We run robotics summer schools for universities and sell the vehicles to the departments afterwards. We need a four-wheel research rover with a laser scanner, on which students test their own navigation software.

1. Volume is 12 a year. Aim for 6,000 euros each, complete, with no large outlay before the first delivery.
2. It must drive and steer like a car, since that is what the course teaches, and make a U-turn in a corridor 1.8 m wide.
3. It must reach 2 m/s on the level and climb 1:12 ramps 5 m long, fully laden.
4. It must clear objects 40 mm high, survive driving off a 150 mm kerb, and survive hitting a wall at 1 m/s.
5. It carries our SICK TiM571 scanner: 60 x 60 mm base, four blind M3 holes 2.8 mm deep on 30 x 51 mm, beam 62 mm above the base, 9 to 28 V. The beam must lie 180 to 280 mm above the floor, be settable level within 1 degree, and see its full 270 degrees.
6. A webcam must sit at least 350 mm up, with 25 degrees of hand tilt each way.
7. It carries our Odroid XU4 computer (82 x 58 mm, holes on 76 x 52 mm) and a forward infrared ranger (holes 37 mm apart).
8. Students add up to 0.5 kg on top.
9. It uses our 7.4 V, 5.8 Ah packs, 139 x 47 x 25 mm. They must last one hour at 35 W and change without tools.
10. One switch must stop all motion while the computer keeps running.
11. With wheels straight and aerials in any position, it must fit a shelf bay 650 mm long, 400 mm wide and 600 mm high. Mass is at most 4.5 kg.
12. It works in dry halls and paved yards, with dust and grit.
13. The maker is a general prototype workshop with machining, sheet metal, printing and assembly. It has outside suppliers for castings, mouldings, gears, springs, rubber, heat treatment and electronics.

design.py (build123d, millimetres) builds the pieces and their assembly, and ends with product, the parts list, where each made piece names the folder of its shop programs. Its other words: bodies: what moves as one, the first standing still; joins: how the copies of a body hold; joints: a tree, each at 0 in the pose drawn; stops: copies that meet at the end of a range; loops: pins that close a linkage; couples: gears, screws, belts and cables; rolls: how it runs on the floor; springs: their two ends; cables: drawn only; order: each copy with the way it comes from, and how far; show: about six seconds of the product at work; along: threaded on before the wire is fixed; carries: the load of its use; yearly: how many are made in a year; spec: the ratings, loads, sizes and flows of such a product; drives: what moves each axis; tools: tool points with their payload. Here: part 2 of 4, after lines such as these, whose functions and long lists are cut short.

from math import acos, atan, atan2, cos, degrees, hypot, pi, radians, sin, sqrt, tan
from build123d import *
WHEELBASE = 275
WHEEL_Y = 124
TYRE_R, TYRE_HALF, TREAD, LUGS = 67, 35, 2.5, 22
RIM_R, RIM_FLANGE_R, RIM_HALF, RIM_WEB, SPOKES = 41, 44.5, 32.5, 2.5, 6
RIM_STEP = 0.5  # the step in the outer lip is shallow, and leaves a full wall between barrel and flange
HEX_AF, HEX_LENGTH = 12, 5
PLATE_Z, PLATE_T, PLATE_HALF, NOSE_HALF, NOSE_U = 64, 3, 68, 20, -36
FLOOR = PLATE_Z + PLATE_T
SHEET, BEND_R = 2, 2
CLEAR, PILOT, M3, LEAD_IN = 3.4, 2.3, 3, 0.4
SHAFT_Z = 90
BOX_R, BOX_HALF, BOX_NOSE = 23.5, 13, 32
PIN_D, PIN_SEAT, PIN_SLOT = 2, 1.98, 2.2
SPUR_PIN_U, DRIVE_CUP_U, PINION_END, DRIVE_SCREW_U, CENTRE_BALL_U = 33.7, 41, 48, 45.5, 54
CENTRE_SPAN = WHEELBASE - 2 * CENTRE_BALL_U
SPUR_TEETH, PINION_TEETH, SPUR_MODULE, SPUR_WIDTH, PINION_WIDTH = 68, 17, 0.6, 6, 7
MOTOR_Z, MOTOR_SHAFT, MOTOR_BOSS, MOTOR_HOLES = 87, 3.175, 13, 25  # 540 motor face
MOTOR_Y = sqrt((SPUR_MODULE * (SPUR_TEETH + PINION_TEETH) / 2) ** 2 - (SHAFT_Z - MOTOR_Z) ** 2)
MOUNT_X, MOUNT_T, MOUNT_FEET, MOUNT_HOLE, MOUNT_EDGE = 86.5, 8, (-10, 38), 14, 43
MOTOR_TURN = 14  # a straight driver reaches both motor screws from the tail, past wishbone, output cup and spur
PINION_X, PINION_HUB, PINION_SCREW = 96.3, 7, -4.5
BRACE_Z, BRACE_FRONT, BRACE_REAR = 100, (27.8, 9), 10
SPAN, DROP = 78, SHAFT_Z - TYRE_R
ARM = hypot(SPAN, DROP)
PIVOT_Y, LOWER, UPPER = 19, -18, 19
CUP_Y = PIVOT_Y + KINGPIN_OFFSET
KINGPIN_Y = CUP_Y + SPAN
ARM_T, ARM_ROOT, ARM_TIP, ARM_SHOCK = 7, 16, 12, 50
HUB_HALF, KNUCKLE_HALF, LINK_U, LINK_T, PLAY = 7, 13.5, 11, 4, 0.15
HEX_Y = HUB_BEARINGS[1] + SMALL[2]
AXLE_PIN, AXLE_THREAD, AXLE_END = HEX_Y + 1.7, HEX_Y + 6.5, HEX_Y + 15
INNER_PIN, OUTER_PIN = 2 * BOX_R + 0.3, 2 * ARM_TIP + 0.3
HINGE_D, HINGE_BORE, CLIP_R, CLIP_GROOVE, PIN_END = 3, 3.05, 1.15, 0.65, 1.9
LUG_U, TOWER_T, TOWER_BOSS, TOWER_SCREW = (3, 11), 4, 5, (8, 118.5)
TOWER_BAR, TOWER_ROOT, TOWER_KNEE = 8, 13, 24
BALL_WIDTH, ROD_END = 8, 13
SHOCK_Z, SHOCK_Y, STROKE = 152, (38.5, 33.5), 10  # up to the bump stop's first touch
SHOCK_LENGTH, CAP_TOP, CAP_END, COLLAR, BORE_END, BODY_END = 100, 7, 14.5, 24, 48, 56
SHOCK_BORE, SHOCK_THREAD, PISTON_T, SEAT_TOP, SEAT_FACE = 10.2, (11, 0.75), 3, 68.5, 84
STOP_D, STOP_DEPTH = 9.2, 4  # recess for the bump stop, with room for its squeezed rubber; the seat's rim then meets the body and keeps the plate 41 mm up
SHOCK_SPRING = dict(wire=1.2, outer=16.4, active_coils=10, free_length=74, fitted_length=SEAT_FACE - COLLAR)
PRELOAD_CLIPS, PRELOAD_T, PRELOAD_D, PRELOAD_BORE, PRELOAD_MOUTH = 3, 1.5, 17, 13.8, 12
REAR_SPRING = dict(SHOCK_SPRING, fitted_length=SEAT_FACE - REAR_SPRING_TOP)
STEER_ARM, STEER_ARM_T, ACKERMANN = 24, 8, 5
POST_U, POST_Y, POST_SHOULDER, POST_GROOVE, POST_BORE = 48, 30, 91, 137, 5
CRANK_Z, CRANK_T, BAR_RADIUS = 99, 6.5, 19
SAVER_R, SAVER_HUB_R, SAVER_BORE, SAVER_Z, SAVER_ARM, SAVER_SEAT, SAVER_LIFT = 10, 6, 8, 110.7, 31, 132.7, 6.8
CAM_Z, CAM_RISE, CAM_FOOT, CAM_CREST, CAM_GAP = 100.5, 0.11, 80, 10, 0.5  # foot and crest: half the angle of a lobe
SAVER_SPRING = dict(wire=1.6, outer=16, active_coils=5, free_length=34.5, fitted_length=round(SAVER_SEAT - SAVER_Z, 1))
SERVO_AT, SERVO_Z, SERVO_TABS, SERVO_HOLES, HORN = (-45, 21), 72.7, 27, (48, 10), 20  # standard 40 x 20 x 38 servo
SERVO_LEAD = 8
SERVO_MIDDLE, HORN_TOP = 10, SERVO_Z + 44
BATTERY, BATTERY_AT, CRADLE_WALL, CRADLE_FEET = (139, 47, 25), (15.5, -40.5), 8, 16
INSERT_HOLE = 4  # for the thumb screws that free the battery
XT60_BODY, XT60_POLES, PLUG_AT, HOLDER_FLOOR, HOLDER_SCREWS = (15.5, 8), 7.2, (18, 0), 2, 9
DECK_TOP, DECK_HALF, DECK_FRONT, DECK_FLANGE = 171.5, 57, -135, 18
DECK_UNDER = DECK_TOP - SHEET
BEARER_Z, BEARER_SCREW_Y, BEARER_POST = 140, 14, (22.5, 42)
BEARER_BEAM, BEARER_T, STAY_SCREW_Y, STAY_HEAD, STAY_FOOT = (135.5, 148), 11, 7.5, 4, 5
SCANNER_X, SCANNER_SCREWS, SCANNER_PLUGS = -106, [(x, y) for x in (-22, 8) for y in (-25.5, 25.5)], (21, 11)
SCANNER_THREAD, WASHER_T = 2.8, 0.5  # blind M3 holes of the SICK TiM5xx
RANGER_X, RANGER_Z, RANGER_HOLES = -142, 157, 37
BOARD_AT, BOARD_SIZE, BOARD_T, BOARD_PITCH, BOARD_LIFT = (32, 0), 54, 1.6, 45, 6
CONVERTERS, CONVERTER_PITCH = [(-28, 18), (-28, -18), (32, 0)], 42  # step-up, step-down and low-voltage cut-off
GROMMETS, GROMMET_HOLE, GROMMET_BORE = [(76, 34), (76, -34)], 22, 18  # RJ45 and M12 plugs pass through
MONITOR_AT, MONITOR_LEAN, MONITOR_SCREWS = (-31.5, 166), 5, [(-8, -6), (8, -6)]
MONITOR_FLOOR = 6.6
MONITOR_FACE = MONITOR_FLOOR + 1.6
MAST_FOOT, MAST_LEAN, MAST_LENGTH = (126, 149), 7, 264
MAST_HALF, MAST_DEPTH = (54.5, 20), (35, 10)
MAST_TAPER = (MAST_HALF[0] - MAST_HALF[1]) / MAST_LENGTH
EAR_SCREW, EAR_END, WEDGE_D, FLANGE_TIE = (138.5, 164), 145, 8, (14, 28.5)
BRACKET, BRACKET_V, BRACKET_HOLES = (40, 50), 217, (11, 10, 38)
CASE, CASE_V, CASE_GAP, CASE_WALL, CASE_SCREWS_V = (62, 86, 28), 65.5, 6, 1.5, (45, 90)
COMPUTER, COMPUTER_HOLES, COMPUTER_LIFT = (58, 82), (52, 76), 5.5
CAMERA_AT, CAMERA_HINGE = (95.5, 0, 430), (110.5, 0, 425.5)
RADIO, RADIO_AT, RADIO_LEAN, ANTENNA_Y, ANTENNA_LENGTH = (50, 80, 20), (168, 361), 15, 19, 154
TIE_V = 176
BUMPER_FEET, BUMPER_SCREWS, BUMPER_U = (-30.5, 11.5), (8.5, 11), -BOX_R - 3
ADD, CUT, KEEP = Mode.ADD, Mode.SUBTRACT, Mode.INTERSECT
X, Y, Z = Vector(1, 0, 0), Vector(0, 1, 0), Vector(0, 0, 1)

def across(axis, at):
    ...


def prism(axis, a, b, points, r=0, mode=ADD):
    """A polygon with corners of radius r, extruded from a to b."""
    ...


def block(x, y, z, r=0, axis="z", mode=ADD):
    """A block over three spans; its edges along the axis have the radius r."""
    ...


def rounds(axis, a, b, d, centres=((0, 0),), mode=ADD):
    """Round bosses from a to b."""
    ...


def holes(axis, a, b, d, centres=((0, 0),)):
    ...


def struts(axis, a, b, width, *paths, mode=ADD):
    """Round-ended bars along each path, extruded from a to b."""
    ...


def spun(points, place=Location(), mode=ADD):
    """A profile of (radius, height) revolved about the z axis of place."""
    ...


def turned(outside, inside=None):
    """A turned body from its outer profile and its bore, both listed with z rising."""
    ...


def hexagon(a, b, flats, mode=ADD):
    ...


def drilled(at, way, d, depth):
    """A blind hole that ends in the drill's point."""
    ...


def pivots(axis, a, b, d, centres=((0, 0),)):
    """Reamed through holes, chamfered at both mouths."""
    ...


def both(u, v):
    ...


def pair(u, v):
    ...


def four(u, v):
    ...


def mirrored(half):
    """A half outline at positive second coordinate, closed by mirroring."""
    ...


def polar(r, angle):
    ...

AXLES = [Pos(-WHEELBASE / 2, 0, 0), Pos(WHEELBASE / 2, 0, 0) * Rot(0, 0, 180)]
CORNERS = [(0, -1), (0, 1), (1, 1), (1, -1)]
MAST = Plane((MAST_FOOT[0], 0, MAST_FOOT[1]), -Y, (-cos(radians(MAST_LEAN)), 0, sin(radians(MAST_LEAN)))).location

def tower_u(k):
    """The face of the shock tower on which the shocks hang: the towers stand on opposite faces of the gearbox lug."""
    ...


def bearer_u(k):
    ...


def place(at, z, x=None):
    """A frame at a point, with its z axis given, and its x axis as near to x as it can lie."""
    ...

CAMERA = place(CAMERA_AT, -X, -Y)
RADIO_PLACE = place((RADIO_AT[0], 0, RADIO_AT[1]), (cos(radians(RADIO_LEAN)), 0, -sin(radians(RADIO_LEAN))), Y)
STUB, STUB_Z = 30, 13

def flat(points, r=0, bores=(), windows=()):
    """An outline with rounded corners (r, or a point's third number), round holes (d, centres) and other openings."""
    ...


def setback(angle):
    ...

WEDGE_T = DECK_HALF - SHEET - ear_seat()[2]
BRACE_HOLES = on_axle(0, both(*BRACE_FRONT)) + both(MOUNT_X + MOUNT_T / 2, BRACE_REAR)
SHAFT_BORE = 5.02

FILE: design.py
def make_shock_tower():
    """Drawn lying down: x and y are the car's y and z, and the shocks hang on the side below z = 0."""
    foot = SHAFT_Z + BOX_R
    with BuildPart() as tower:
        prism("z", 0, TOWER_T, [(-17, foot), (17, foot), (17, foot + 9.5), (-17, foot + 9.5)], 2)
        for s in (-1, 1):
            root = (s * TOWER_ROOT, foot + 5)
            leg = [root, (s * TOWER_KNEE, BEARER_Z), (s * SHOCK_Y[1], SHOCK_Z)]
            # The shock hangs beside the plate and bends the ear, so a web ties the ear to the leg and to the cross bar
            web = [root, (s * SHOCK_Y[0], SHOCK_Z), (s * TOWER_KNEE, SHOCK_Z), (s * BEARER_SCREW_Y, BEARER_Z)]
            struts("z", 0, TOWER_T, TOWER_BAR, leg, web)
        struts("z", 0, TOWER_T, TOWER_BAR, pair(TOWER_KNEE, BEARER_Z))
        struts("z", 0, TOWER_T, 3.5, [(-13, foot + 7), (17, BEARER_Z - 2)], [(13, foot + 7), (-17, BEARER_Z - 2)])
        struts("z", -TOWER_BOSS, TOWER_T, 8.4, *([(s * y, SHOCK_Z) for y in SHOCK_Y] for s in (-1, 1)))
        holes("z", -TOWER_BOSS, TOWER_T, PILOT, [p for y in SHOCK_Y for p in pair(y, SHOCK_Z)])
        holes("z", 0, TOWER_T, CLEAR, pair(*TOWER_SCREW) + pair(BEARER_SCREW_Y, BEARER_Z))
    return tower.part


def make_deck_bearer():
    """From the tower's face toward the middle of the car."""
    u, y = BEARER_POST
    with BuildPart() as bearer:
        block((0, BEARER_T), (-22, 22), BEARER_BEAM)
        struts("z", *BEARER_BEAM, 11.6, *([(6, s * 19), (u, s * y)] for s in (-1, 1)))
        rounds("z", BEARER_BEAM[1], DECK_UNDER, 11, both(u, y))
        holes("x", 0, 10, PILOT, pair(BEARER_SCREW_Y, BEARER_Z))
        holes("x", 1.5, BEARER_T, PILOT, pair(STAY_SCREW_Y, BEARER_Z))
        holes("z", DECK_UNDER - 10, DECK_UNDER, PILOT, both(u, y))
    return bearer.part


STAY_X = WHEELBASE / 2 - bearer_u(1) - BEARER_T


def make_tower_stay():
    """The chassis brace from the motor mount to the rear bearer, which holds the deck fore and aft"""
    low, heel_x, head = BRACE_Z + SHEET, MOUNT_X + MOUNT_T - 0.2, STAY_X - STAY_HEAD
    with BuildPart() as stay:
        block((MOUNT_X - 7, heel_x), (-14, 14), (low, low + STAY_FOOT), 2)
        block((head, STAY_X), (-11.5, 11.5), BEARER_BEAM, 2, "x")
        prism("y", -4, 4, [(MOUNT_X - 7, low), (heel_x, low), (heel_x, 114), (head, BEARER_BEAM[0]), (head, BEARER_BEAM[1]), (head - 8, BEARER_BEAM[1]), (MOUNT_X - 7, 116)])
        holes("z", low, low + STAY_FOOT, CLEAR, BRACE_HOLES[2:])
        holes("x", head, STAY_X, CLEAR, pair(STAY_SCREW_Y, BEARER_Z))
    return stay.part


def pin_profile(grip):
    """A hinge pin about its middle, with a groove for a DIN 6799 clip at each end."""
    groove, r = grip / 2, HINGE_D / 2
    half = [(r, groove), (CLIP_R, groove), (CLIP_R, groove + CLIP_GROOVE), (r, groove + CLIP_GROOVE), (r, groove + PIN_END - 0.3), (r - 0.3, groove + PIN_END)]
    return mirrored(half)[len(half):] + half


def make_inner_hinge_pin():
    with BuildPart() as pin:
        turned(pin_profile(INNER_PIN))
    return pin.part


def make_outer_hinge_pin():
    with BuildPart() as pin:
        turned(pin_profile(OUTER_PIN))
    return pin.part


# Shocks: z runs down from the upper ball. Silicone oil stands to 4 mm under the cap; the air above it takes up the rod's volume

THREAD_R = SHOCK_THREAD[0] / 2
CAP_OUTSIDE = [(6.7, CAP_TOP), (7.5, CAP_TOP + 0.8), (7.5, CAP_END), (4.65, CAP_END), (4.65, CAP_END + 1.5), (THREAD_R, CAP_END + 1.5), (THREAD_R, CAP_END + 4.4), (THREAD_R - 0.6, CAP_END + 5)]
BODY_OUTSIDE = [(6.75, CAP_END), (6.75, COLLAR - 2), (8.5, COLLAR - 2), (8.5, COLLAR), (6.75, COLLAR), (6.75, BODY_END - 1), (5.75, BODY_END)]
SEAL_R, SEAL_TOP, RETAINER_T, BODY_TAP = 2.8, BORE_END + 2.2, 2.2, 6.5
BODY_INSIDE = [(THREAD_R + 0.025, CAP_END), (THREAD_R + 0.025, CAP_END + 1.5), (THREAD_R, CAP_END + 1.5), (THREAD_R, CAP_END + BODY_TAP), (SHOCK_BORE / 2, CAP_END + BODY_TAP),
               (SHOCK_BORE / 2, BORE_END), (1.55, BORE_END), (1.55, SEAL_TOP), (SEAL_R, SEAL_TOP), (SEAL_R, BODY_END)]
ROD_ENDS = (BORE_END - PISTON_T, SHOCK_LENGTH - ROD_END + 6)
ROD_OUTSIDE = [(1.15, ROD_ENDS[0]), (1.5, ROD_ENDS[0] + 0.35), (1.5, ROD_ENDS[1] - 0.35), (1.15, ROD_ENDS[1])]
PISTON_OUTSIDE = [(SHOCK_BORE / 2 - 0.35, ROD_ENDS[0]), (SHOCK_BORE / 2 - 0.04, ROD_ENDS[0] + 0.3), (SHOCK_BORE / 2 - 0.04, BORE_END)]
OIL_HOLES = pair(3.3, 0)
RETAINER_OUTSIDE = [(SEAL_R - 0.3, BODY_END - RETAINER_T), (SEAL_R + 0.016, BODY_END - RETAINER_T + 0.4), (SEAL_R + 0.016, BODY_END)]
SEAT_OUTSIDE = [(6.3, SEAT_TOP), (6.8, SEAT_TOP + 0.5), (6.8, SEAT_FACE), (8.4, SEAT_FACE), (8.4, SEAT_FACE + 1.5), (4, SHOCK_LENGTH - ROD_END)]
ROD_HOLE = 3.1


def make_shock_cap():
    with BuildPart() as cap:
        turned(CAP_OUTSIDE)
        drilled((0, 0, CAP_TOP), Z, M3, 5)
        drilled((0, 0, CAP_TOP), Z, 2.5, 7)
    return cap.part


def make_shock_body():
    with BuildPart() as body:
        turned(BODY_OUTSIDE, BODY_INSIDE)
    return body.part


def make_shock_rod():
    with BuildPart() as rod:
        turned(ROD_OUTSIDE)
    return rod.part


def make_shock_piston():
    with BuildPart() as piston:
        turned(PISTON_OUTSIDE)
        holes("z", ROD_ENDS[0], BORE_END, M3)
        holes("z", ROD_ENDS[0], BORE_END, 1.2, OIL_HOLES)
    return piston.part


def make_seal_retainer():
    with BuildPart() as retainer:
        turned(RETAINER_OUTSIDE)
        holes("z", BODY_END - RETAINER_T, BODY_END, ROD_HOLE)
    return retainer.part


def make_spring_seat():
    with BuildPart() as seat:
        turned(SEAT_OUTSIDE)
        holes("z", SEAT_TOP, SHOCK_LENGTH, ROD_HOLE)
        holes("z", SEAT_TOP, SEAT_TOP + STOP_DEPTH, STOP_D)
    return seat.part


def tube(outside, inside, a, b):
    with BuildPart() as sleeve:
        rounds("z", a, b, outside)
        holes("z", a, b, inside)
    return sleeve.part


def coil(spring):
    return tube(spring["outer"], spring["outer"] - 2 * spring["wire"], 0, spring["fitted_length"])


def make_shock_spring():
    return coil(SHOCK_SPRING)


def make_rear_shock_spring():
    """The same spring as at the front, fitted shorter."""
    return coil(REAR_SPRING)


def make_preload_clip():
    """It snaps onto the shock's body from the side, between collar and spring."""
    with BuildPart() as clip:
        rounds("z", 0, PRELOAD_T, PRELOAD_D)
        holes("z", 0, PRELOAD_T, PRELOAD_BORE)
        block((0, PRELOAD_D), (-PRELOAD_MOUTH / 2, PRELOAD_MOUTH / 2), (0, PRELOAD_T), mode=CUT)
        fillet(clip.edges().filter_by(Axis.Z).group_by(Axis.X)[-1], 0.5)
    return clip.part


def make_saver_spring():
    return coil(SAVER_SPRING)


# Steering

POST_OUTSIDE = [(4.2, FLOOR), (4.5, FLOOR + 0.3), (4.5, POST_SHOULDER), (2.48, POST_SHOULDER), (2.48, POST_GROOVE), (2, POST_GROOVE), (2, POST_GROOVE + 0.75),
                (2.48, POST_GROOVE + 0.75), (2.48, POST_GROOVE + 1.9), (2.1, POST_GROOVE + 2.3)]
CRANK_TOP = POST_GROOVE - 0.2
SEAT_T = 1.5
SAVER_CLIP, SLEEVE_SEAT, SLEEVE_R = SAVER_SEAT + SEAT_T, SAVER_BORE / 2 + 0.02, SAVER_BORE / 2 - 0.02  # the bellcrank is pressed on, and the arm slides
SLEEVE_OUTSIDE = [(5.5, POST_SHOULDER), (5.5, POST_SHOULDER + 1.5), (SLEEVE_SEAT, POST_SHOULDER + 1.5), (SLEEVE_SEAT, CAM_Z - 0.3), (SLEEVE_R, CAM_Z), (SLEEVE_R, SAVER_CLIP),
                  (3.5, SAVER_CLIP), (3.5, SAVER_CLIP + 0.95), (SLEEVE_R, SAVER_CLIP + 0.95), (SLEEVE_R, CRANK_TOP - 0.3), (SLEEVE_R - 0.3, CRANK_TOP)]
SAVER_SEAT_OUTSIDE = [(5.8, SAVER_SEAT - SEAT_T), (6.2, SAVER_SEAT - SEAT_T + 0.4), (6.2, SAVER_SEAT), (8, SAVER_SEAT), (8, SAVER_CLIP)]
SAVER_SEAT_BORE, SAVER_HUB_TOP = SAVER_BORE + 0.2, SAVER_SEAT - SEAT_T - SAVER_LIFT


def make_steering_post():
    with BuildPart() as post:
        turned(POST_OUTSIDE)
        drilled((0, 0, FLOOR), Z, M3, 6)
        drilled((0, 0, FLOOR), Z, 2.5, 8)
    return post.part


def crank_arm(root):
    struts("z", CRANK_Z, CRANK_Z + CRANK_T, 7.6, [(-root, 0), (-STEER_ARM, 0)])
    holes("z", CRANK_Z, CRANK_Z + CRANK_T, PILOT, [(-BAR_RADIUS, 0), (-STEER_ARM, 0)])


def cam_lobes(bore):
    """Two lobes with helical flanks, outside a bore. They run on past their crests, for clearance."""
    turn = CAM_FOOT - CAM_CREST + CAM_GAP / CAM_RISE
    levels = [(CAM_Z + CAM_RISE * turn * k / 8, CAM_FOOT - turn * k / 8) for k in range(9)]
    with BuildPart() as lobes:
        for way in (0, 180):
            loft([(Pos(0, 0, z) * flat([polar(3, way - a), polar(16, way - a), polar(16, way), polar(16, way + a), polar(3, way + a)])).face() for z, a in levels])
        holes("z", CAM_Z, SAVER_Z, bore)
    return lobes.part


def make_idler_bellcrank():
    with BuildPart() as crank:
        rounds("z", POST_SHOULDER, CRANK_TOP, 9)
        crank_arm(0)
        pivots("z", POST_SHOULDER, CRANK_TOP, POST_BORE)
    return crank.part


def make_saver_bellcrank():
    with BuildPart() as crank:
        add(cam_lobes(2 * SAVER_HUB_R + 0.5))
        rounds("z", CAM_Z, CAM_Z + CAM_RISE * (CAM_FOOT - CAM_CREST), 2 * SAVER_R, mode=KEEP)
        rounds("z", SLEEVE_OUTSIDE[1][1], CAM_Z, 2 * SAVER_R)
        crank_arm(SAVER_R + 0.5)
        pivots("z", SLEEVE_OUTSIDE[1][1], CAM_Z, SAVER_BORE)
    return crank.part


def make_saver_arm():
    """Its hub is long, and reaches above and below the link's ball; the spring stands in a cup."""
    with BuildPart() as arm:
        rounds("z", CAM_Z + CAM_GAP, HORN_TOP, 2 * SAVER_R)
        add(cam_lobes(2 * SAVER_HUB_R), mode=CUT)
        prism("z", SAVER_Z, HORN_TOP, [(-8, 0), (-3.7, -SAVER_ARM), (3.7, -SAVER_ARM), (8, 0)])
        rounds("z", SAVER_Z, HORN_TOP, 7.6, [(0, -SAVER_ARM)])
        holes("z", SAVER_Z, HORN_TOP, SAVER_SPRING["outer"] + 0.8)
        rounds("z", SAVER_Z, SAVER_HUB_TOP, 2 * SAVER_HUB_R)
        pivots("z", CAM_Z + CAM_GAP, SAVER_HUB_TOP, SAVER_BORE)
        holes("z", SAVER_Z, HORN_TOP, PILOT, [(0, -SAVER_ARM)])
    return arm.part


def make_saver_seat():
    """It centres the spring, and slips under the clip when the arm turns."""
    with BuildPart() as seat:
        turned(SAVER_SEAT_OUTSIDE)
        holes("z", SAVER_SEAT - SEAT_T, SAVER_CLIP, SAVER_SEAT_BORE)
    return seat.part


def make_saver_sleeve():
    with BuildPart() as sleeve:
        turned(SLEEVE_OUTSIDE)
        holes("z", POST_SHOULDER, CRANK_TOP, POST_BORE)
    return sleeve.part


def make_servo_mount():
    """The servo slides in from the side, and its lead lies in a slot that is open that way."""
    top = SERVO_Z + SERVO_TABS
    with BuildPart() as mount:
        block((-28.5, 28.5), (-12.5, 10), (FLOOR, top), 2)
        block((-20.4, 20.4), (-13, 11), (SERVO_Z, top), mode=CUT)
        struts("x", 20, 29, 7, [(-0.5, SERVO_Z + SERVO_LEAD), (14, SERVO_Z + SERVO_LEAD)], mode=CUT)
        holes("z", top - 9, top, PILOT, four(SERVO_HOLES[0] / 2, SERVO_HOLES[1] / 2))
        holes("z", FLOOR, FLOOR + 8, PILOT, pair(SERVO_HOLES[0] / 2, 0))
    return mount.part


# Wheels: z points outward from the tyre's middle

HEX_BOSS = 3.3


def make_wheel_hex():
    with BuildPart() as drive:
        hexagon(0.5, HEX_LENGTH, HEX_AF)
        rounds("z", 0, 0.5, 2 * HEX_BOSS)
        holes("z", 0, HEX_LENGTH, SHAFT_BORE)
        block((-PIN_SLOT / 2, PIN_SLOT / 2), (-7, 7), (0, AXLE_PIN - HEX_Y + 1.1), mode=CUT)
    return drive.part


def make_rim():
    inside, lip = RIM_R - 2, RIM_HALF - 2
    with BuildPart() as rim:
        spun([(0, -4), (10, -4), (12, 0), (16, 0), [(29, 7), (inside + 0.5, 20)], (inside + 0.5, 27), (35.5, 27), [(27.5, 11.5), (16, 4)], (14.5, 4), (13, RIM_WEB), (0, RIM_WEB)])
        for k in range(SPOKES):
            turn = Rot(0, 0, 15 + k * 360 / SPOKES)
            extrude(turn * Pos(0, 0, -1) * flat([(18.5, -3.5, 3), (42, -13.5, 0), (42, 13.5, 0), (18.5, 3.5, 3)]), 30, dir=Z, mode=CUT)
            extrude(turn * Rot(0, 0, 180 / SPOKES) * Pos(0, 0, 21) * flat(mirrored([(30, 3.5), (37.8, 4.5)]), 1.5), 10, dir=Z, mode=CUT)
        spun([(inside, -RIM_HALF), (RIM_FLANGE_R - 1, -RIM_HALF), (RIM_FLANGE_R, 1 - RIM_HALF), (RIM_FLANGE_R, -lip), (RIM_R, -lip), (RIM_R, lip), (RIM_FLANGE_R, lip), (RIM_FLANGE_R, RIM_HALF - 1),
              (RIM_FLANGE_R - 1, RIM_HALF), (RIM_R + 0.5, RIM_HALF), (RIM_R, RIM_HALF - RIM_STEP), (inside, RIM_HALF - RIM_STEP)])
        hexagon(-4, 0, HEX_AF + 0.3, CUT)  # 12 mm wheel hexagon
        spun([(0, -4), (7.3, -4), (6, -2.7), (0, -2.7)], mode=CUT)
        holes("z", -4, 4, 5.3)
    return rim.part


BEAD = RIM_HALF - 2
CARCASS_R, CROWN_FLAT = TYRE_R - TREAD, 10.75
FOAM_R = RIM_R - 1  # stretched onto the rim


def crown_line(r, fall, half):
    """From one shoulder over the flat of the crown to the other."""
    return [(r, -CROWN_FLAT), (r, CROWN_FLAT), (r - fall, half)]


def tyre_section(crown, wall, bead_r, bead_z):
    """One skin of the tyre, from the lower bead over the crown to the upper."""
    widest, shoulder = (53, wall), (crown - 2.2, wall - 7.5)
    upper = [shoulder, (crown - 4.9, wall - 2.3), widest, (48.5, wall - 1.3), (bead_r, bead_z)]
    lower = [(r, -z) for r, z in upper]
    return [lower[4], [lower[3], lower[2]], [lower[1], lower[0]], *crown_line(crown, 2.2, shoulder[1]), [upper[1], upper[2]], [upper[3], upper[4]]]


def tyre_room():
    return [*tyre_section(CARCASS_R - 2, TYRE_HALF - 2.2, RIM_FLANGE_R, BEAD - 2.5), (RIM_R, BEAD - 2.5), (RIM_R, 2.5 - BEAD)]


def tyre_body():
    """The solid tyre with its tread: chevrons on the crown, long and short lugs on the shoulders."""
    step = 360 / LUGS
    with BuildPart() as skin:
        spun([(54, -33), (58.5, -TYRE_HALF), [(63.4, -32.4), (TYRE_R - 1.4, -27)], *crown_line(TYRE_R, 1.4, 27), [(63.4, 32.4), (58.5, TYRE_HALF)], (54, 33)], Rot(0, 0, 180))
    chevron = [(1, 0), (-5.5, 7.5), (2.5, 10), (10.5, 0), (2.5, -10), (-5.5, -7.5)]
    blocks = [(0, chevron), (step, chevron)]
    for s in (-1, 1):
        for turn, reach in ((0, 40), (step, 32.5)):
            blocks.append((turn, [(y, s * z) for y, z in [(-8.5, 11.5), (1.5, 14), (-2, 20), (-12.5, 18)]]))
            blocks.append((turn, [(y, s * z) for y, z in [(-8.5, 21.5), (5.5, 24), (5.5, reach), (-8.5, reach)]]))
    lugs = [Rot(0, 0, turn) * Solid.extrude((across("x", 54) * flat(outline)).face(), X * 14) for turn, outline in blocks]
    with BuildPart() as body:
        add([Rot(0, 0, 2 * step * k) * lug for lug in lugs for k in range(LUGS // 2)])
        add(skin.part, mode=KEEP)
        spun([*tyre_section(CARCASS_R, TYRE_HALF, RIM_FLANGE_R + 0.2, BEAD), (RIM_R, BEAD), (RIM_R, -BEAD)])
    return body.part


def make_tyre():
    with BuildPart() as tyre:
        add(tyre_body())
        spun(tyre_room(), mode=CUT)
    return tyre.part


def make_tyre_foam():
    with BuildPart() as foam:
        spun([(FOAM_R, -27), (57, -27), (CARCASS_R - 4.2, -24), *crown_line(CARCASS_R - 2, 2.2, 24), (57, 27), (FOAM_R, 27)])
    return foam.part


# Bumper, battery cradle and cases

def make_bumper():
    """About the front axle, at its height above the floor."""
    stay = SHAFT_Z + BUMPER_SCREWS[1]
    low, middle, high, crest, sweep = (-77, 108), (-73.5, 124), (-66.5, 140), (-62.5, 145), 5
    with BuildPart() as bumper:
        for (nose, z), half in ((low, 52), (middle, 56), (high, 54)):
            struts("z", z - 2.8, z + 2.8, 5.6, [(nose + sweep, -half), (nose, -28), (nose, 28), (nose + sweep, half)])
        for s in (-1, 1):
            struts("y", *sorted((s * 50, s * 56)), 6.4, [(u + sweep, z) for u, z in (low, middle, high)])
            struts("y", *sorted((s * 16, s * 22)), 7, [(-33, FLOOR + 4), (-76, 103), low, middle, high, crest])
            struts("y", *sorted((s * 16, s * 22)), 5, [(BUMPER_U - 3, stay), (-60, 108), (-76, 108)])
        struts("y", -17, 17, 6, [high, crest])
        struts("y", -17, 17, 3, [(-35, FLOOR + 5), (-75, 102)])
        block((NOSE_U, -BOX_R - 2.4), (-22, 22), (FLOOR, FLOOR + 9), 1.5, "y")
        block((BUMPER_U - 4, BUMPER_U), (-22, 22), (stay - 4.5, stay + 4.5))
        holes("x", BUMPER_U - 4, BUMPER_U, CLEAR, pair(BUMPER_SCREWS[0], stay))
        holes("x", -90, BUMPER_U - 4, 7, pair(BUMPER_SCREWS[0], stay))
        holes("z", FLOOR, FLOOR + 8, PILOT, both(*BUMPER_FEET))
    return bumper.part


def make_battery_cradle():
    """From the battery's end outward."""
    half, top = BATTERY[1] / 2 + 0.2, FLOOR + BATTERY[2]
    with BuildPart() as cradle:
        block((-15, CRADLE_WALL), (-half - 2.2, half + 2.2), (FLOOR, top), 2)
        block((-16, 0), (-half, half), (FLOOR, top), mode=CUT)
        holes("z", FLOOR, FLOOR + 8, PILOT, both(CRADLE_WALL / 2, CRADLE_FEET))
        holes("z", top - 8, top, INSERT_HOLE, [(CRADLE_WALL / 2, 0)])
    return cradle.part


def make_plug_holder():
    """On the upper brace; the car's half of the XT60 is bonded into it, and the battery's half pulls out to the left"""
    with BuildPart() as holder:
        block((-HOLDER_SCREWS - 4, HOLDER_SCREWS + 4), (-7, 7), (0, 8), 2)
        block((-6.5, 6.5), (-7, 7), (0, 14))
        block((-XT60_BODY[1] / 2 - 0.05, XT60_BODY[1] / 2 + 0.05), (-7, 7), (HOLDER_FLOOR, 14), mode=CUT)
        holes("z", 0, 8, PILOT, pair(HOLDER_SCREWS, 0))
    return holder.part


CASE_SPLIT = COMPUTER_LIFT + 1.6
USB_A, RJ45, BARREL = (12, 4.5), (11.7, 8), 5.5
# Sockets of the Odroid XU4: side, place along the board, width, height, depth. The double USB 3.0 has one long edge to itself
SOCKETS = {"USB 3.0": (-1, 27, 14.5, 15.6, 17), "network": (1, 26, 16, 13.5, 21), "USB 2.0": (1, 13.5, 6, 14, 13), "supply": (1, 4, 9, 11, 13),
           "card": (1, -8.5, 12, 2, 13), "HDMI": (1, -25, 15, 6, 10)}
# Their mouths: socket, height above the board, width, height
PORTS = {"hub": ("USB 3.0", 12, *USB_A), "controller": ("USB 3.0", 3.5, *USB_A), "network": ("network", 7, *RJ45), "spare": ("USB 2.0", 7, *USB_A[::-1]),
         "supply": ("supply", 6.5, BARREL, BARREL), "screen": ("HDMI", 3, 14, 4.5)}


def make_computer_case():
    """The tray behind the board; z points forward from its back."""
    w, h = CASE[0] / 2, CASE[1] / 2
    feet = [(0, v - CASE_V) for v in CASE_SCREWS_V]
    with BuildPart() as case:
        block((-w, w), (-h, h), (0, CASE_SPLIT), 3)
        block((CASE_WALL - w, w - CASE_WALL), (CASE_WALL - h, h - CASE_WALL), (CASE_WALL, CASE_SPLIT), 1.5, mode=CUT)
        rounds("z", 0, COMPUTER_LIFT, 7, four(COMPUTER_HOLES[0] / 2, COMPUTER_HOLES[1] / 2))
        rounds("z", -CASE_GAP, 3, 9, feet)
        holes("z", -CASE_GAP, 3, PILOT, feet)
        holes("z", 0, COMPUTER_LIFT, CLEAR, four(COMPUTER_HOLES[0] / 2, COMPUTER_HOLES[1] / 2))
    return case.part


def make_computer_lid():
    w, h, top = CASE[0] / 2, CASE[1] / 2, CASE[2]
    posts = four(COMPUTER_HOLES[0] / 2, COMPUTER_HOLES[1] / 2)
    with BuildPart() as lid:
        block((-w, w), (-h, h), (CASE_SPLIT, top), 3)
        prism("x", -w, w, [(h - 10, top), (h, top - 10), (h, top)], mode=CUT)
        prism("x", CASE_WALL - w, w - CASE_WALL, [(CASE_WALL - h, CASE_SPLIT), (h - CASE_WALL, CASE_SPLIT), (h - CASE_WALL, top - 10.6), (h - 10.6, top - CASE_WALL), (CASE_WALL - h, top - CASE_WALL)], mode=CUT)
        for x, y in posts:
            block(sorted((x * 0.87, x * 1.15)), sorted((y * 0.93, y * 1.1)), (CASE_SPLIT, top - 10.2))
        holes("z", CASE_SPLIT, CASE_SPLIT + 8, PILOT, posts)
        for x in (-21, -7, 7, 21):
            struts("z", top - 2, top, 2, *([(x - 4, y - 1.5), (x + 4, y + 1.5)] for y in range(-34, 16 if x > 14 else 0, 5)), mode=CUT)
        for side, y, wide, high, _ in SOCKETS.values():
            block(sorted((-side * (w - 2), -side * w)), (y - wide / 2 - 0.25, y + wide / 2 + 0.25), (CASE_SPLIT, CASE_SPLIT + high + 0.6), mode=CUT)
    return lid.part


def make_monitor_holder():
    """z points out from the deck's flange; the monitor slides in from above."""
    with BuildPart() as holder:
        block((-15.5, 15.5), (-20, 20), (0, MONITOR_FACE + 8.4), 2)
        block((-13.3, 13.3), (-18, 20), (MONITOR_FLOOR, MONITOR_FACE + 7.3), mode=CUT)
        block((-11.5, 11.5), (-9, 6), (MONITOR_FACE, MONITOR_FACE + 9), 1, mode=CUT)
        block((-13.3, 13.3), (7.5, 20), (MONITOR_FACE + 8.2, MONITOR_FACE + 9), mode=CUT)
        block((-12, -2), (-20, -17), (MONITOR_FACE - 1, MONITOR_FACE + 5), mode=CUT)
        for s in (-1, 1):
            block(sorted((s * 13.6, s * 15.2)), (-18.5, 18.5), (MONITOR_FACE + 8.4, MONITOR_FACE + 9.2))
        holes("z", 0, MONITOR_FLOOR, PILOT, MONITOR_SCREWS)
    return holder.part


# Bought parts

def shank(d, length):
    return [(d / 2, 0.12 * d - length), (0.38 * d, -length), (0, -length)]


def cross_recess(top, size):
    for x, y in ((size, size / 4), (size / 4, size)):
        block((-x / 2, x / 2), (-y / 2, y / 2), (top - size / 2.5, top), mode=CUT)


def make_pan_screw(length):
    with BuildPart() as screw:
        spun([(0, 2.1), (1.7, 2.1), (2.65, 1.2), (2.65, 0), (1.5, 0), *shank(3, length)])
        cross_recess(2.1, 3)
    return screw.part


def make_button_screw(length):
    with BuildPart() as screw:
        spun([(0, 1.65), (1.15, 1.65), [(2.2, 1.1), (2.85, 0.25)], (2.85, 0), (1.5, 0), *shank(3, length)])
        hexagon(0.6, 1.65, 2, CUT)
    return screw.part


def make_cap_screw(length, d=M3, head=5.5, key=2.5):
    with BuildPart() as screw:
        spun([(0, d), (head / 2 - 0.1 * d, d), (head / 2, 0.9 * d), (head / 2, 0), (d / 2, 0), *shank(d, length)])
        hexagon(0.45 * d, d, key, CUT)
    return screw.part


def make_sunk_screw(d, length):
    with BuildPart() as screw:
        spun([(0, 0), (1.12 * d, 0), (d / 2, -0.62 * d), *shank(d, length)])
        hexagon(-0.44 * d, 0, 0.66 * d, CUT)
    return screw.part


def make_shoulder_screw():
    """The origin lies on the face that the shoulder seats on."""
    head = LINK_T + 2 * PLAY
    with BuildPart() as screw:
        spun([(0, head + 2), (2.8, head + 2), (3.2, head + 1.6), (3.2, head), (2, head), (2, 0), (1.5, 0), *shank(3, 6)])
        hexagon(head + 0.5, head + 2, 2, CUT)
    return screw.part


def make_thumb_screw(length):
    with BuildPart() as screw:
        spun([(0, 7.5), (5.7, 7.5), (6, 7.2), (6, 5.3), (5.7, 5), (3, 5), (3, 0), (1.5, 0), *shank(3, length)])  # knurled rim
    return screw.part


def make_set_screw(length):
    with BuildPart() as screw:
        spun([(0, 0), (1.5, 0), *shank(3, length)])
        hexagon(-1.2, 0, 1.5, CUT)
    return screw.part


def make_nut(d, flats, high, collar=0):
    with BuildPart() as nut:
        hexagon(0, high, flats)
        spun([(0, 0), (flats / 2, 0), (flats * 0.58, 0.14 * high), (flats * 0.58, 0.86 * high), (flats / 2, high), (0, high)], mode=KEEP)
        if collar:
            spun([(0, high), (0.47 * flats, high), (0.4 * flats, collar), (0, collar)])
        holes("z", 0, high + collar, d)
    return nut.part


def make_dowel(length):
    with BuildPart() as dowel:
        turned([(0.8, 0), (1, 0.2), (1, length - 0.2), (0.8, length)])
    return dowel.part


def make_clip(groove, outside, thick):
    with BuildPart() as clip:
        rounds("z", 0, thick, outside)
        holes("z", 0, thick, groove)
        prism("z", 0, thick, [(0, -0.42 * groove), (outside, -0.5 * groove), (outside, 0.5 * groove), (0, 0.42 * groove)], mode=CUT)
    return clip.part


def make_o_ring(bore, cord):
    with BuildPart() as ring:
        Torus((bore + cord) / 2, cord / 2)
    return ring.part


def make_bearing_ring(size, outer):
    """The outer ring carries the shields."""
    bore, outside, width = size
    split = bore / 2 + 0.16 * (outside - bore)
    with BuildPart() as ring:
        if outer:
            spun([(split + 0.05, 0.3), (outside / 2 - 0.8, 0.3), (outside / 2 - 0.8, 0), (outside / 2, 0), (outside / 2, width), (outside / 2 - 0.8, width),
                  (outside / 2 - 0.8, width - 0.3), (split + 0.05, width - 0.3)])
        else:
            spun([(bore / 2 + 0.2, 0), (split, 0), (split, width), (bore / 2 + 0.2, width), (bore / 2, width - 0.2), (bore / 2, 0.2)])
    return ring.part


def make_pivot_ball():
    with BuildPart() as ball:
        spun([(1.55, -BALL_WIDTH / 2), (2.15, -BALL_WIDTH / 2), (2.15, -2.63), [(3.4, 0), (2.15, 2.63)], (2.15, BALL_WIDTH / 2), (1.55, BALL_WIDTH / 2)])
    return ball.part


def make_rod_end(stud=False):
    """The eye lies across x, the shank along z."""
    with BuildPart() as eye:
        rounds("x", -1.8, 1.8, 10)
        spun([(0, 3.5), (1.75, 3.5), (2.75, 6), (2.75, CAP_TOP if stud else ROD_END), (0, CAP_TOP if stud else ROD_END)])
        Sphere(3.43, mode=CUT, rotation=(0, 90, 0))
        rounds("z", *((CAP_TOP, CAP_TOP + 4) if stud else (5.5, ROD_END)), M3, mode=ADD if stud else CUT)
    return eye.part


def make_threaded_rod(length):
    with BuildPart() as rod:
        spun([(0, 0), (1.5, 0), *shank(3, length)])
    return rod.part


def make_standoff():
    with BuildPart() as standoff:
        hexagon(0, BOARD_LIFT, 5.5)
        rounds("z", -5, 0, M3)
        holes("z", 1, BOARD_LIFT, M3)
    return standoff.part


def make_motor():
    with BuildPart() as can:
        spun([(0, 2), (MOTOR_BOSS / 2, 2), (MOTOR_BOSS / 2, 0), (17, 0), (18, -1), (18, -49), (17, -50), (6.5, -50), (6.5, -53), (0, -53)])
        for s in (-1, 1):
            block((s * 13 - 0.3, s * 13 + 0.3), (-2.4, 2.4), (-56, -50))
            block((-6, 6), sorted((s * 16, s * 18)), (-44, -39), 1, "y", CUT)
        holes("z", -51, 2, MOTOR_SHAFT + 0.05)
        holes("z", -46, -5, 24)
        holes("z", -4.5, 0, M3, both(0, MOTOR_HOLES / 2))
    return can.part


def make_motor_rotor():
    with BuildPart() as rotor:
        rounds("z", -50.9, 16, MOTOR_SHAFT)
        rounds("z", -45.9, -5.1, 8)
        rounds("z", -36, -12, 23)
        block((1.2, 2), (-2, 2), (3, 16), mode=CUT)
    return rotor.part


def make_servo():
    """About its output shaft, standing on z = 0."""
    with BuildPart() as servo:
        block((SERVO_MIDDLE - 20, SERVO_MIDDLE + 20), (-10, 10), (0, 36), 1.5)
        block((SERVO_MIDDLE - 27.5, SERVO_MIDDLE + 27.5), (-9.5, 9.5), (SERVO_TABS, SERVO_TABS + 2.5), 1.5)
        struts("z", 36, 38, 16, [(0, 0), (12, 0)])
        block((SERVO_MIDDLE + 20, SERVO_MIDDLE + 23), (-3, 3), (SERVO_LEAD - 2, SERVO_LEAD + 2), 1, "x")
        holes("z", SERVO_TABS, SERVO_TABS + 2.5, 3.6, [(SERVO_MIDDLE + x, y) for x, y in four(SERVO_HOLES[0] / 2, SERVO_HOLES[1] / 2)])
        holes("z", 30, 38, 5.96)
        holes("z", 30, 33.1, 9)
    return servo.part

def make_servo_output():
    with BuildPart() as output:
        rounds("z", 30.05, 42, 5.9)  # 25-tooth spline
        rounds("z", 30.05, 33, 8.8)
        holes("z", 36, 42, M3)
    return output.part


def make_servo_horn():
    top = HORN_TOP - SERVO_Z
    with BuildPart() as horn:
        rounds("z", 38.6, top, 10)
        struts("z", top - 4, top, 7, [(0, 0), (0, -HORN)])
        holes("z", 38.6, 42, 5.88)
        holes("z", 38.6, top, 3.2)
        holes("z", top - 4, top, M3, [(0, -HORN)])
    return horn.part


def make_speed_controller():
    with BuildPart() as controller:
        block((-18, 18), (-16, 16), (0, 19), 2)
        for y in range(-10, 11, 4):
            block((-14, 14), (y - 0.6, y + 0.6), (19, 27))
    return controller.part


def make_battery():
    with BuildPart() as pack:
        block((-BATTERY[0] / 2, BATTERY[0] / 2), (-BATTERY[1] / 2, BATTERY[1] / 2), (0, BATTERY[2]), 2)
        chamfer(pack.edges().group_by(Axis.Z)[-1], 0.8)
    return pack.part


def casing(x, y, z, r, edge=0):
    """A plain moulded housing, centred, standing on z = 0."""
    with BuildPart() as housing:
        block((-x / 2, x / 2), (-y / 2, y / 2), (0, z), r)
        if edge:
            fillet(housing.edges().group_by(Axis.Z)[-1], edge)
    return housing.part


def seam(x, y, z, r):
    """The groove between the two shells of a housing."""
    with BuildPart() as groove:
        block((-x / 2 - 1, x / 2 + 1), (-y / 2 - 1, y / 2 + 1), (z - 0.2, z + 0.2))
        block((0.4 - x / 2, x / 2 - 0.4), (0.4 - y / 2, y / 2 - 0.4), (z - 0.2, z + 0.2), r - 0.4, mode=CUT)
    return groove.part


def make_converter():
    with BuildPart() as module:
        block((-24.5, 24.5), (-12, 12), (0, 1.6), 1.5)
        block((-6, 6), (-1, 11), (1.6, 8.5), 2)
        block((-5, 5), (-10.5, -2.5), (1.6, 6))
        rounds("z", 1.6, 11.5, 8, pair(12, 6))
        for s in (-1, 1):
            block(sorted((s * 8.5, s * 16)), (-11, -1), (1.6, 10))
        holes("z", 0, 1.6, 3.2, pair(CONVERTER_PITCH / 2, 0))
    return module.part


def make_cut_off():
    with BuildPart() as module:
        block((-24.5, 24.5), (-12, 12), (0, 1.6), 1.5)
        block((-5, 5), (0.5, 10.5), (1.6, 6))
        block((-2.5, 2.5), (-8, -4), (1.6, 3.2))
        for s in (-1, 1):
            block(sorted((s * 8.5, s * 16)), (-11, -1), (1.6, 10))
        holes("z", 0, 1.6, 3.2, pair(CONVERTER_PITCH / 2, 0))
    return module.part


def make_xt60(on_battery):
    """The halves meet at z = 0; the battery's has the nose. Sleeves cover the solder cups."""
    w, t = (size / 2 for size in XT60_BODY)
    with BuildPart() as half:
        block((-w, w), (-t, t), (0, 8) if on_battery else (-16, 0), 1)
        block((1 - w, w - 1), (1 - t, t - 1), (-7.5, 0), 1, mode=ADD if on_battery else CUT)
        rounds("z", *((8, 13) if on_battery else (-21, -16)), 5.5, pair(XT60_POLES / 2, 0))
    return half.part


def make_rocker_switch():
    with BuildPart() as switch:
        block((-10.5, 10.5), (-7.5, 7.5), (0, 2))
        block((-9.5, 9.5), (-6.35, 6.35), (-11, 0))
        prism("y", -5, 5, [(-8.3, 2), (8.3, 2), (8.3, 5.09), (-8.3, 3.08)])
        for x in (-3.5, 3.5):
            block((x - 0.4, x + 0.4), (-2.4, 2.4), (-17.1, -11))
    return switch.part


def make_grommet():
    r, bore = GROMMET_HOLE / 2, GROMMET_BORE / 2
    with BuildPart() as grommet:
        spun([(bore, -1.2), (r + 0.8, -1.2), (r + 0.8, 0), (r, 0), (r, SHEET), (r + 1.8, SHEET), (r + 1.2, SHEET + 1.4), (bore, SHEET + 1.4)])
    return grommet.part


SCANNER_CORNERS, HOOD_SCREWS = [(-30, 23), (-26.5, 30), (23.5, 30), (30, 24)], four(21, 25)
SCANNER_RAKE = [(13, 3), (13, 0), (30, 0), (30, 17)]


def make_scanner_base():
    """60 x 60 footprint, standing on z = 0. The front has a key and two lamps in a sunk panel, the back four mounting pads."""
    with BuildPart() as base:
        prism("z", 0, 39.5, mirrored(SCANNER_CORNERS), 1.5)
        prism("y", -30, 30, SCANNER_RAKE, mode=CUT)
        for s in (-1, 1):
            holes("y", *sorted((s * 27, s * 30)), 6, [(-10.5, 8)])
        block((-30, -29.6), (-17, 17), (11, 37), 2, "x", CUT)
        rounds("x", -30.3, -29.6, 7, [(0, 26.5)])
        rounds("x", -30, -29.6, 2.5, pair(9, 26.5))
        rounds("x", 30, 31.5, 5, pair(21, 20) + pair(21, 32))
        for x, y in SCANNER_SCREWS:
            drilled((x, y, 0), Z, M3, SCANNER_THREAD + 0.3)
        holes("z", 29.5, 39.5, 8.06)
        holes("z", 29.5, 32.6, 14)
    return base.part


def make_scanner_connector():
    """The unit under the scanner's raked back; two M12 sockets look down from it."""
    with BuildPart() as unit:
        prism("y", -24, 24, SCANNER_RAKE)
        struts("z", -3, 0, 15, both(*SCANNER_PLUGS))
        holes("z", -3, 4, 12, both(*SCANNER_PLUGS))
    return unit.part


def make_hood_screw():
    with BuildPart() as screw:
        spun([(0, 2), (1.2, 2), [(1.95, 1.6), (2.25, 0.9)], (2.25, 0), (0, 0)])
        hexagon(0.9, 2, 1.8, CUT)
    return screw.part


def make_scanner_window():
    with BuildPart() as hood:
        prism("z", 39.5, 42, mirrored(SCANNER_CORNERS), 1.5)
        spun([(0, 42), (27, 42), (25, 45), (20.6, 73.5), (20.3, 81.5), [(19.85, 82.55), (18.8, 83)], (0, 83)])
        spun([(0, 39.5), (23.5, 39.5), (18, 81), (0, 81)], mode=CUT)
    return hood.part


def make_scanner_mirror():
    with BuildPart() as rotor:
        spun([(0, 29.55), (6.8, 29.55), (6.8, 32.5), (4, 32.5), (4, 40.5), (15, 40.5), (15, 78), (0, 78)])
        prism("y", -16, 16, [(-16, 46), (16, 78), (16, 79), (-16, 79)], mode=CUT)
    return rotor.part


def make_m12_plug():
    with BuildPart() as plug:
        spun([(0, 6), (6.01, 6), (6.01, 0), (7.3, 0), (7.3, -12), (6.5, -13), (6.5, -26), (3.5, -34), (0, -34)])
    return plug.part


def make_angled_plug():
    """The coupling nut looks along z, the ribbed grip lies along x."""
    with BuildPart() as plug:
        spun([(0, -8), (7, -8), (7, 5), (7.8, 5), (7.8, 12), (6, 12), (6, 7), (4, 7), (4, 11), (0, 11)])
        spun([(0, 0), (6.5, 0), (6.5, 9), (8, 10), (8, 29), (7, 30), (0, 30)], Rot(0, 90, 0))
        holes("x", 12, 30, 1.6, [polar(8.2, 15 + 30 * k) for k in range(12)])
    return plug.part


def make_ranger():
    """z looks forward from the mounting face."""
    with BuildPart() as ranger:
        struts("z", 0, 1.5, 7.5, pair(RANGER_HOLES / 2, 0))
        block((-14.75, 14.75), (-6.5, 6.5), (0, 7), 1)
        block((-14.5, 14.5), (-4.2, 4.2), (7, 13.5), 2)
        block((-5, 5), (-10, -6.5), (1, 7))
        block((-4, 4), (-10, -6), (1.8, 6.2), mode=CUT)
        holes("z", 12.5, 13.5, 6.4, pair(9.5, 0))
        holes("z", 0, 1.5, 3.2, pair(RANGER_HOLES / 2, 0))
    return ranger.part


def make_ranger_plug():
    """JST PH, three poles, in the ranger's frame."""
    with BuildPart() as plug:
        block((-4, 4), (-15, -6), (1.78, 6.22))
        block((-4.6, 4.6), (-15, -14), (1.78, 6.22))
    return plug.part


def make_computer():
    """The board with its fan and sockets, in the case's frame."""
    w, h = COMPUTER[0] / 2, COMPUTER[1] / 2
    with BuildPart() as board:
        block((-w, w), (-h, h), (COMPUTER_LIFT, CASE_SPLIT), 3)
        block((-15, 25), (-33, 7), (CASE_SPLIT, CASE_SPLIT + 13), 3)
        holes("z", CASE_SPLIT + 6, CASE_SPLIT + 13, 35, [(5, -13)])
        rounds("z", CASE_SPLIT + 6, CASE_SPLIT + 12, 16, [(5, -13)])
        for side, y, wide, high, deep in SOCKETS.values():
            block(sorted((-side * (w - deep), -side * w)), (y - wide / 2, y + wide / 2), (CASE_SPLIT, CASE_SPLIT + high))
        for name, lift, wide, high in PORTS.values():
            (side, y, *_), z = SOCKETS[name], CASE_SPLIT + lift
            depth = sorted((-side * (w - 8), -side * w))
            if wide == BARREL:
                holes("x", *depth, BARREL - 0.03, [(y, z)])
            else:
                block(depth, (y - wide / 2, y + wide / 2), (z - high / 2, z + high / 2), mode=CUT)
        holes("z", COMPUTER_LIFT, CASE_SPLIT, 3.2, four(COMPUTER_HOLES[0] / 2, COMPUTER_HOLES[1] / 2))
    return board.part


def make_plug(wide, high, grip, skin=1.2):
    """A moulded plug; its nose lies below z = 0, and is a tight fit for the socket's springs."""
    with BuildPart() as plug:
        block((-wide / 2, wide / 2), (-high / 2 - 0.02, high / 2 + 0.02), (-8, 2.2))
        block((-wide / 2 - skin, wide / 2 + skin), (-high / 2 - skin, high / 2 + skin), (2.2, grip), 1.25 * skin)
    return plug.part


def make_supply_plug():
    with BuildPart() as plug:
        turned([(BARREL / 2, -8), (BARREL / 2, 2.2), (4.5, 2.2), (4.5, 15), (3, 20)], [(1.05, -8), (1.05, 0), (0, 0), (0, 20)])
    return plug.part


HUB_PORTS = (-16, -2.8)


def make_usb_hub():
    with BuildPart() as hub:
        add(casing(43, 48, 11, 3.5, 2))
        add(seam(43, 48, 8.2, 3.5), mode=CUT)
        for y in HUB_PORTS:
            block((-21.5, -13.5), (y - USB_A[0] / 2, y + USB_A[0] / 2), (3, 3 + USB_A[1]), mode=CUT)
        for x in (-4, 11):
            block((x - USB_A[0] / 2, x + USB_A[0] / 2), (-24, -16), (3, 3 + USB_A[1]), mode=CUT)
    return hub.part


def make_hub_boot():
    """The strain relief of the hub's own lead, along z."""
    with BuildPart() as boot:
        turned([(3.2, 0), (3.2, 1.5), (2.3, 5)])
    return boot.part


def make_hub_lamp():
    with BuildPart() as lamp:
        struts("z", 11, 11.4, 8, [(0, -16), (0, -5)])
    return lamp.part


def make_cell_monitor():
    with BuildPart() as monitor:
        block((-13.1, 13.1), (-18, 18), (MONITOR_FLOOR, MONITOR_FACE))
        block((-11.5, -2.5), (-24, -12), (MONITOR_FACE, MONITOR_FACE + 4))
        rounds("z", MONITOR_FACE, MONITOR_FACE + 6.4, 11, pair(6, 12.2))
    return monitor.part


def make_monitor_display():
    with BuildPart() as display:
        block((-11.4, 11.4), (-8.8, 5.8), (MONITOR_FACE, MONITOR_FACE + 7))
        with BuildSketch(across("z", MONITOR_FACE + 7)) as segments:
            with Locations((0, -1.5)), GridLocations(7.4, 0, 3, 1):
                with GridLocations(0, 4.6, 1, 3):
                    Rectangle(3, 0.9)
                with GridLocations(4.2, 4.6, 2, 2):
                    Rectangle(0.9, 3.5)
        extrude(segments.sketch, -0.3, mode=CUT)
    return display.part


def make_webcam():
    """About the middle of its body; it looks along z, and x is its width."""
    ear = CAMERA.inverse() * Pos(CAMERA_HINGE)
    with BuildPart() as camera:
        block((-35, 35), (-15.5, 15.5), (-9, 9), 13)
        fillet(camera.edges().group_by(Axis.Z)[0], 7)
        fillet(camera.edges().group_by(Axis.Z)[-1], 4)
        add(seam(70, 31, 3.5, 13), mode=CUT)
        block((-29, 16), (-10, 10), (8.4, 9), 8, mode=CUT)
        spun([(0, 6.5), (3, 6.5), (6, 9), (0, 9)], Pos(-14, 0, 0), CUT)
        holes("z", 7.5, 9, 1.2, [(x, y) for x in (0, 3) for y in (-3, 0, 3)])
        x, y, z = ear.position
        struts("x", x - 5, x + 5, 7, [(y, z), (y, -6)])
        holes("x", x - 5, x + 5, 3, [(y, z)])
    return camera.part


def make_webcam_clip():
    """Folded flat on the bracket's shelf, in the mast's frame."""
    shelf = BRACKET_V + BRACKET[1]
    _, v, n = (MAST.inverse() * Pos(CAMERA_HINGE)).position
    with BuildPart() as clip:
        block((-16, 16), (shelf, shelf + 5), (10, n - 1), 1.5, "x")
        block((-16, 16), (shelf + 5.8, shelf + 12), (10, n - 1), 2.5, "x")
        rounds("x", -15, 15, 8, [(shelf + 5.5, 13.5)])
        struts("x", -12, 12, 8, [(v, n), (shelf + 7, n - 6)])
        block((-5.05, 5.05), (shelf, shelf + 14), (n - 4.5, n + 5), mode=CUT)
        rounds("x", -6, 6, 3, [(v, n)])
    return clip.part


def make_radio():
    """From its upper front edge: y up, z back. Two sockets on top take the antennas."""
    w, h, t = RADIO
    with BuildPart() as radio:
        prism("x", -w / 2, w / 2, [(0, 0), (0, t), (-h, t), (-h, 0)], 2)
        holes("y", -6, 0, 6.35, pair(ANTENNA_Y, STUB_Z))
        add(Pos(0, -h / 2) * seam(w, h, t / 4, 0.4), mode=CUT)
        holes("x", -w / 2, 1 - w / 2, 3, [(-22, t / 2), (-42, t / 2)])
    return radio.part


def make_antenna_stub():
    """About the antenna's hinge, which lies along x; it swivels about z."""
    with BuildPart() as stub:
        spun([(0, -STUB - 5.9), (3.15, -STUB - 5.9), (3.15, -STUB), (5.3, -STUB), (5.3, 0), [polar(5.3, 45), (0, 5.3)]])
        holes("x", -2.05, 2.05, 15)
        rounds("x", -3, 3, 3)
    return stub.part


def make_antenna():
    """The hinge lies along x, the blade along z."""
    with BuildPart() as antenna:
        spun([(0, 6), (5.4, 6), (4.4, ANTENNA_LENGTH), (0, ANTENNA_LENGTH)])
        prism("x", -6, 6, [(6, ANTENNA_LENGTH + 1), (-6, ANTENNA_LENGTH - 8), (-6, ANTENNA_LENGTH + 1)], mode=CUT)
        struts("x", -2, 2, 9, [(0, 0), (0, 8)])
        holes("x", -2, 2, 3)
    return antenna.part


def make_cable_tie():
    """Through a hole of the flange, about its middle, and round the lead below."""
    with BuildPart() as tie:
        block((-1.25, 1.25), (-3.4, 3.4), (-11, -1.1), 2, "x")
        block((-1.25, 1.25), (-2.5, 2.5), (-10.1, -2), 1.1, "x", CUT)
        block((-2.3, 2.3), (-6.5, -3.2), (-7.5, -3), 0.6, "y")
    return tie.part


def make_twist_tie():
    """Through the opening, round the left flange and the radio, in the mast's frame."""
    half = MAST_HALF[0] - MAST_TAPER * TIE_V + 1.15
    deep = MAST_DEPTH[0] + (MAST_DEPTH[1] - MAST_DEPTH[0]) * TIE_V / MAST_LENGTH
    back = Plane(MAST.inverse() * RADIO_PLACE * Pos(0, 0, RADIO[2] + 1))
    rear = back.origin.Z + (back.origin.Y - TIE_V) * back.z_dir.Y / back.z_dir.Z
    side = RADIO[0] / 2 + 1.05
    run = [(11, -5), (13, 1), (half, 1), (half, -deep - 1), (side + 0.5, rear), (-side, rear), (-side, -6), (8, -6)]
    with BuildPart() as tie:
        with BuildLine() as path:
            FilletPolyline(*((x, TIE_V, z) for x, z in run), radius=1.6)
        with BuildSketch(Plane(path.line @ 0, z_dir=path.line % 0)):
            Circle(1)
        sweep()
    return tie.part


# Places

DIFF = Vector(0, 0, SHAFT_Z)
DIFFS = [axle * place(DIFF, Y, X) for axle in AXLES]
PINIONS = [axle * place(DIFF, X, Y) for axle in AXLES]
PLANET_WAYS = [X, Z, -X, -Z]
PLANETS = [axle * place(DIFF, way, Y) for axle in AXLES for way in PLANET_WAYS]
OUTPUTS = [AXLES[k] * place(DIFF, s * Y, X) for k, s in CORNERS]
STUBS = [AXLES[k] * place((0, s * KINGPIN_Y, TYRE_R), s * Y, X) for k, s in CORNERS]
WHEELS = [stub * Pos(0, 0, WHEEL_Y - KINGPIN_Y) for stub in STUBS]
HUBS = [AXLES[k] * Pos(0, s * KINGPIN_Y, TYRE_R) * Rot(0, 0, 90 - 90 * s) for k, s in CORNERS]


def along_arm(s, u, height, reach):
    """A point on the wishbone (height LOWER), half shaft (0) or upper link (UPPER), so far from its inner end."""
    return Vector(u, s * ((PIVOT_Y if height else CUP_Y) + reach * SPAN / ARM), SHAFT_Z + height - reach * DROP / ARM)


def outward(s):
    return Vector(0, s * SPAN, -DROP) / ARM


def shock_ends(k, s):
    return Vector(tower_u(k) - TOWER_BOSS - BALL_WIDTH / 2, s * SHOCK_Y[k], SHOCK_Z), along_arm(s, -ARM_TIP - BALL_WIDTH / 2, LOWER, ARM_SHOCK)


def track_rod_ends(s):
    return Vector(STEER_ARM, s * POST_Y, CRANK_Z - BALL_WIDTH / 2), Vector(STEER_ARM, s * (KINGPIN_Y - ACKERMANN), TYRE_R + (STEER_ARM_T + BALL_WIDTH) / 2)


def rod_ends(a, b, eye):
    return [place(a, b - a, eye), place(b, a - b, eye)]


def between(a, b, length):
    return place((a + b) / 2 + (a - b).normalized() * length / 2, a - b)


BONES = [AXLES[k] * place(along_arm(s, 0, 0, 0), outward(s), X) for k, s in CORNERS]
CENTRE = PINIONS[0] * Pos(0, 0, CENTRE_BALL_U)
BONE_ENDS = [at * Pos(0, 0, z) for at, length in [*((b, ARM) for b in BONES), (CENTRE, CENTRE_SPAN)] for z in (0, length)]
SHOCKS = [AXLES[k] * rod_ends(*shock_ends(k, s), X)[0] for k, s in CORNERS]
SHOCK_FEET = [AXLES[k] * rod_ends(*shock_ends(k, s), X)[1] for k, s in CORNERS]
SHOCK_BALLS = [AXLES[k] * place(p, -X) for k, s in CORNERS for p in shock_ends(k, s)]
POSTS = [AXLES[0] * Pos(POST_U, s * POST_Y) for s in (-1, 1)]
SERVO = Pos(*SERVO_AT, SERVO_Z)
SERVO_LINK = [(POSTS[1] * Pos(0, -SAVER_ARM, HORN_TOP + BALL_WIDTH / 2)).position, Vector(SERVO_AT[0], SERVO_AT[1] - HORN, HORN_TOP + BALL_WIDTH / 2)]
TRACK_RODS = [[(AXLES[0] * Pos(p)).position for p in track_rod_ends(s)] for s in (-1, 1)]
STEERING_RODS = [*TRACK_RODS, SERVO_LINK]
STEERING_BALLS = [place(p, way) for rod, ways in zip(STEERING_RODS, [(-Z, Z), (-Z, Z), (Z, Z)]) for p, way in zip(rod, ways)]
MESH = degrees(atan2(MOTOR_Z - SHAFT_Z, MOTOR_Y))
ROTOR = place((MOUNT_X, MOTOR_Y, MOTOR_Z), X, (0, *polar(1, MESH + (360 / SPUR_TEETH + MESH) * SPUR_TEETH / PINION_TEETH)))
MOTOR_CAN = place((MOUNT_X, MOTOR_Y, MOTOR_Z), X, Y) * Rot(0, 0, MOTOR_TURN)
MOTOR_PINION = ROTOR * Pos(0, 0, PINION_X - MOUNT_X)
PACK = Pos(*BATTERY_AT, FLOOR)
SCANNER = Pos(SCANNER_X, 0, DECK_TOP)
COMPUTER_CASE = MAST * Pos(0, CASE_V, CASE_GAP)
COMPUTER_PLUGS = {name: COMPUTER_CASE * place((-SOCKETS[at][0] * COMPUTER[0] / 2, SOCKETS[at][1], CASE_SPLIT + lift), -SOCKETS[at][0] * X, Y) for name, (at, lift, _, _) in PORTS.items()}
EARS = [place((EAR_SCREW[0], s * (DECK_HALF - SHEET), EAR_SCREW[1]), -s * Y, Plane(MAST).y_dir) for s in (-1, 1)]
EAR_NUTS = [at * Pos(0, 0, 2 * WEDGE_T + SHEET * hypot(1, MAST_TAPER)) for at in EARS]
MAST_TIE = MAST * Pos(MAST_HALF[0] - setback(90), 0) * Rot(0, 0, degrees(atan(MAST_TAPER))) * Pos(setback(90) - SHEET / 2, FLANGE_TIE[0], -FLANGE_TIE[1] - 0.15) * Rot(0, 0, 90)
HOLDER = Pos(*PLUG_AT, BRACE_Z + SHEET)
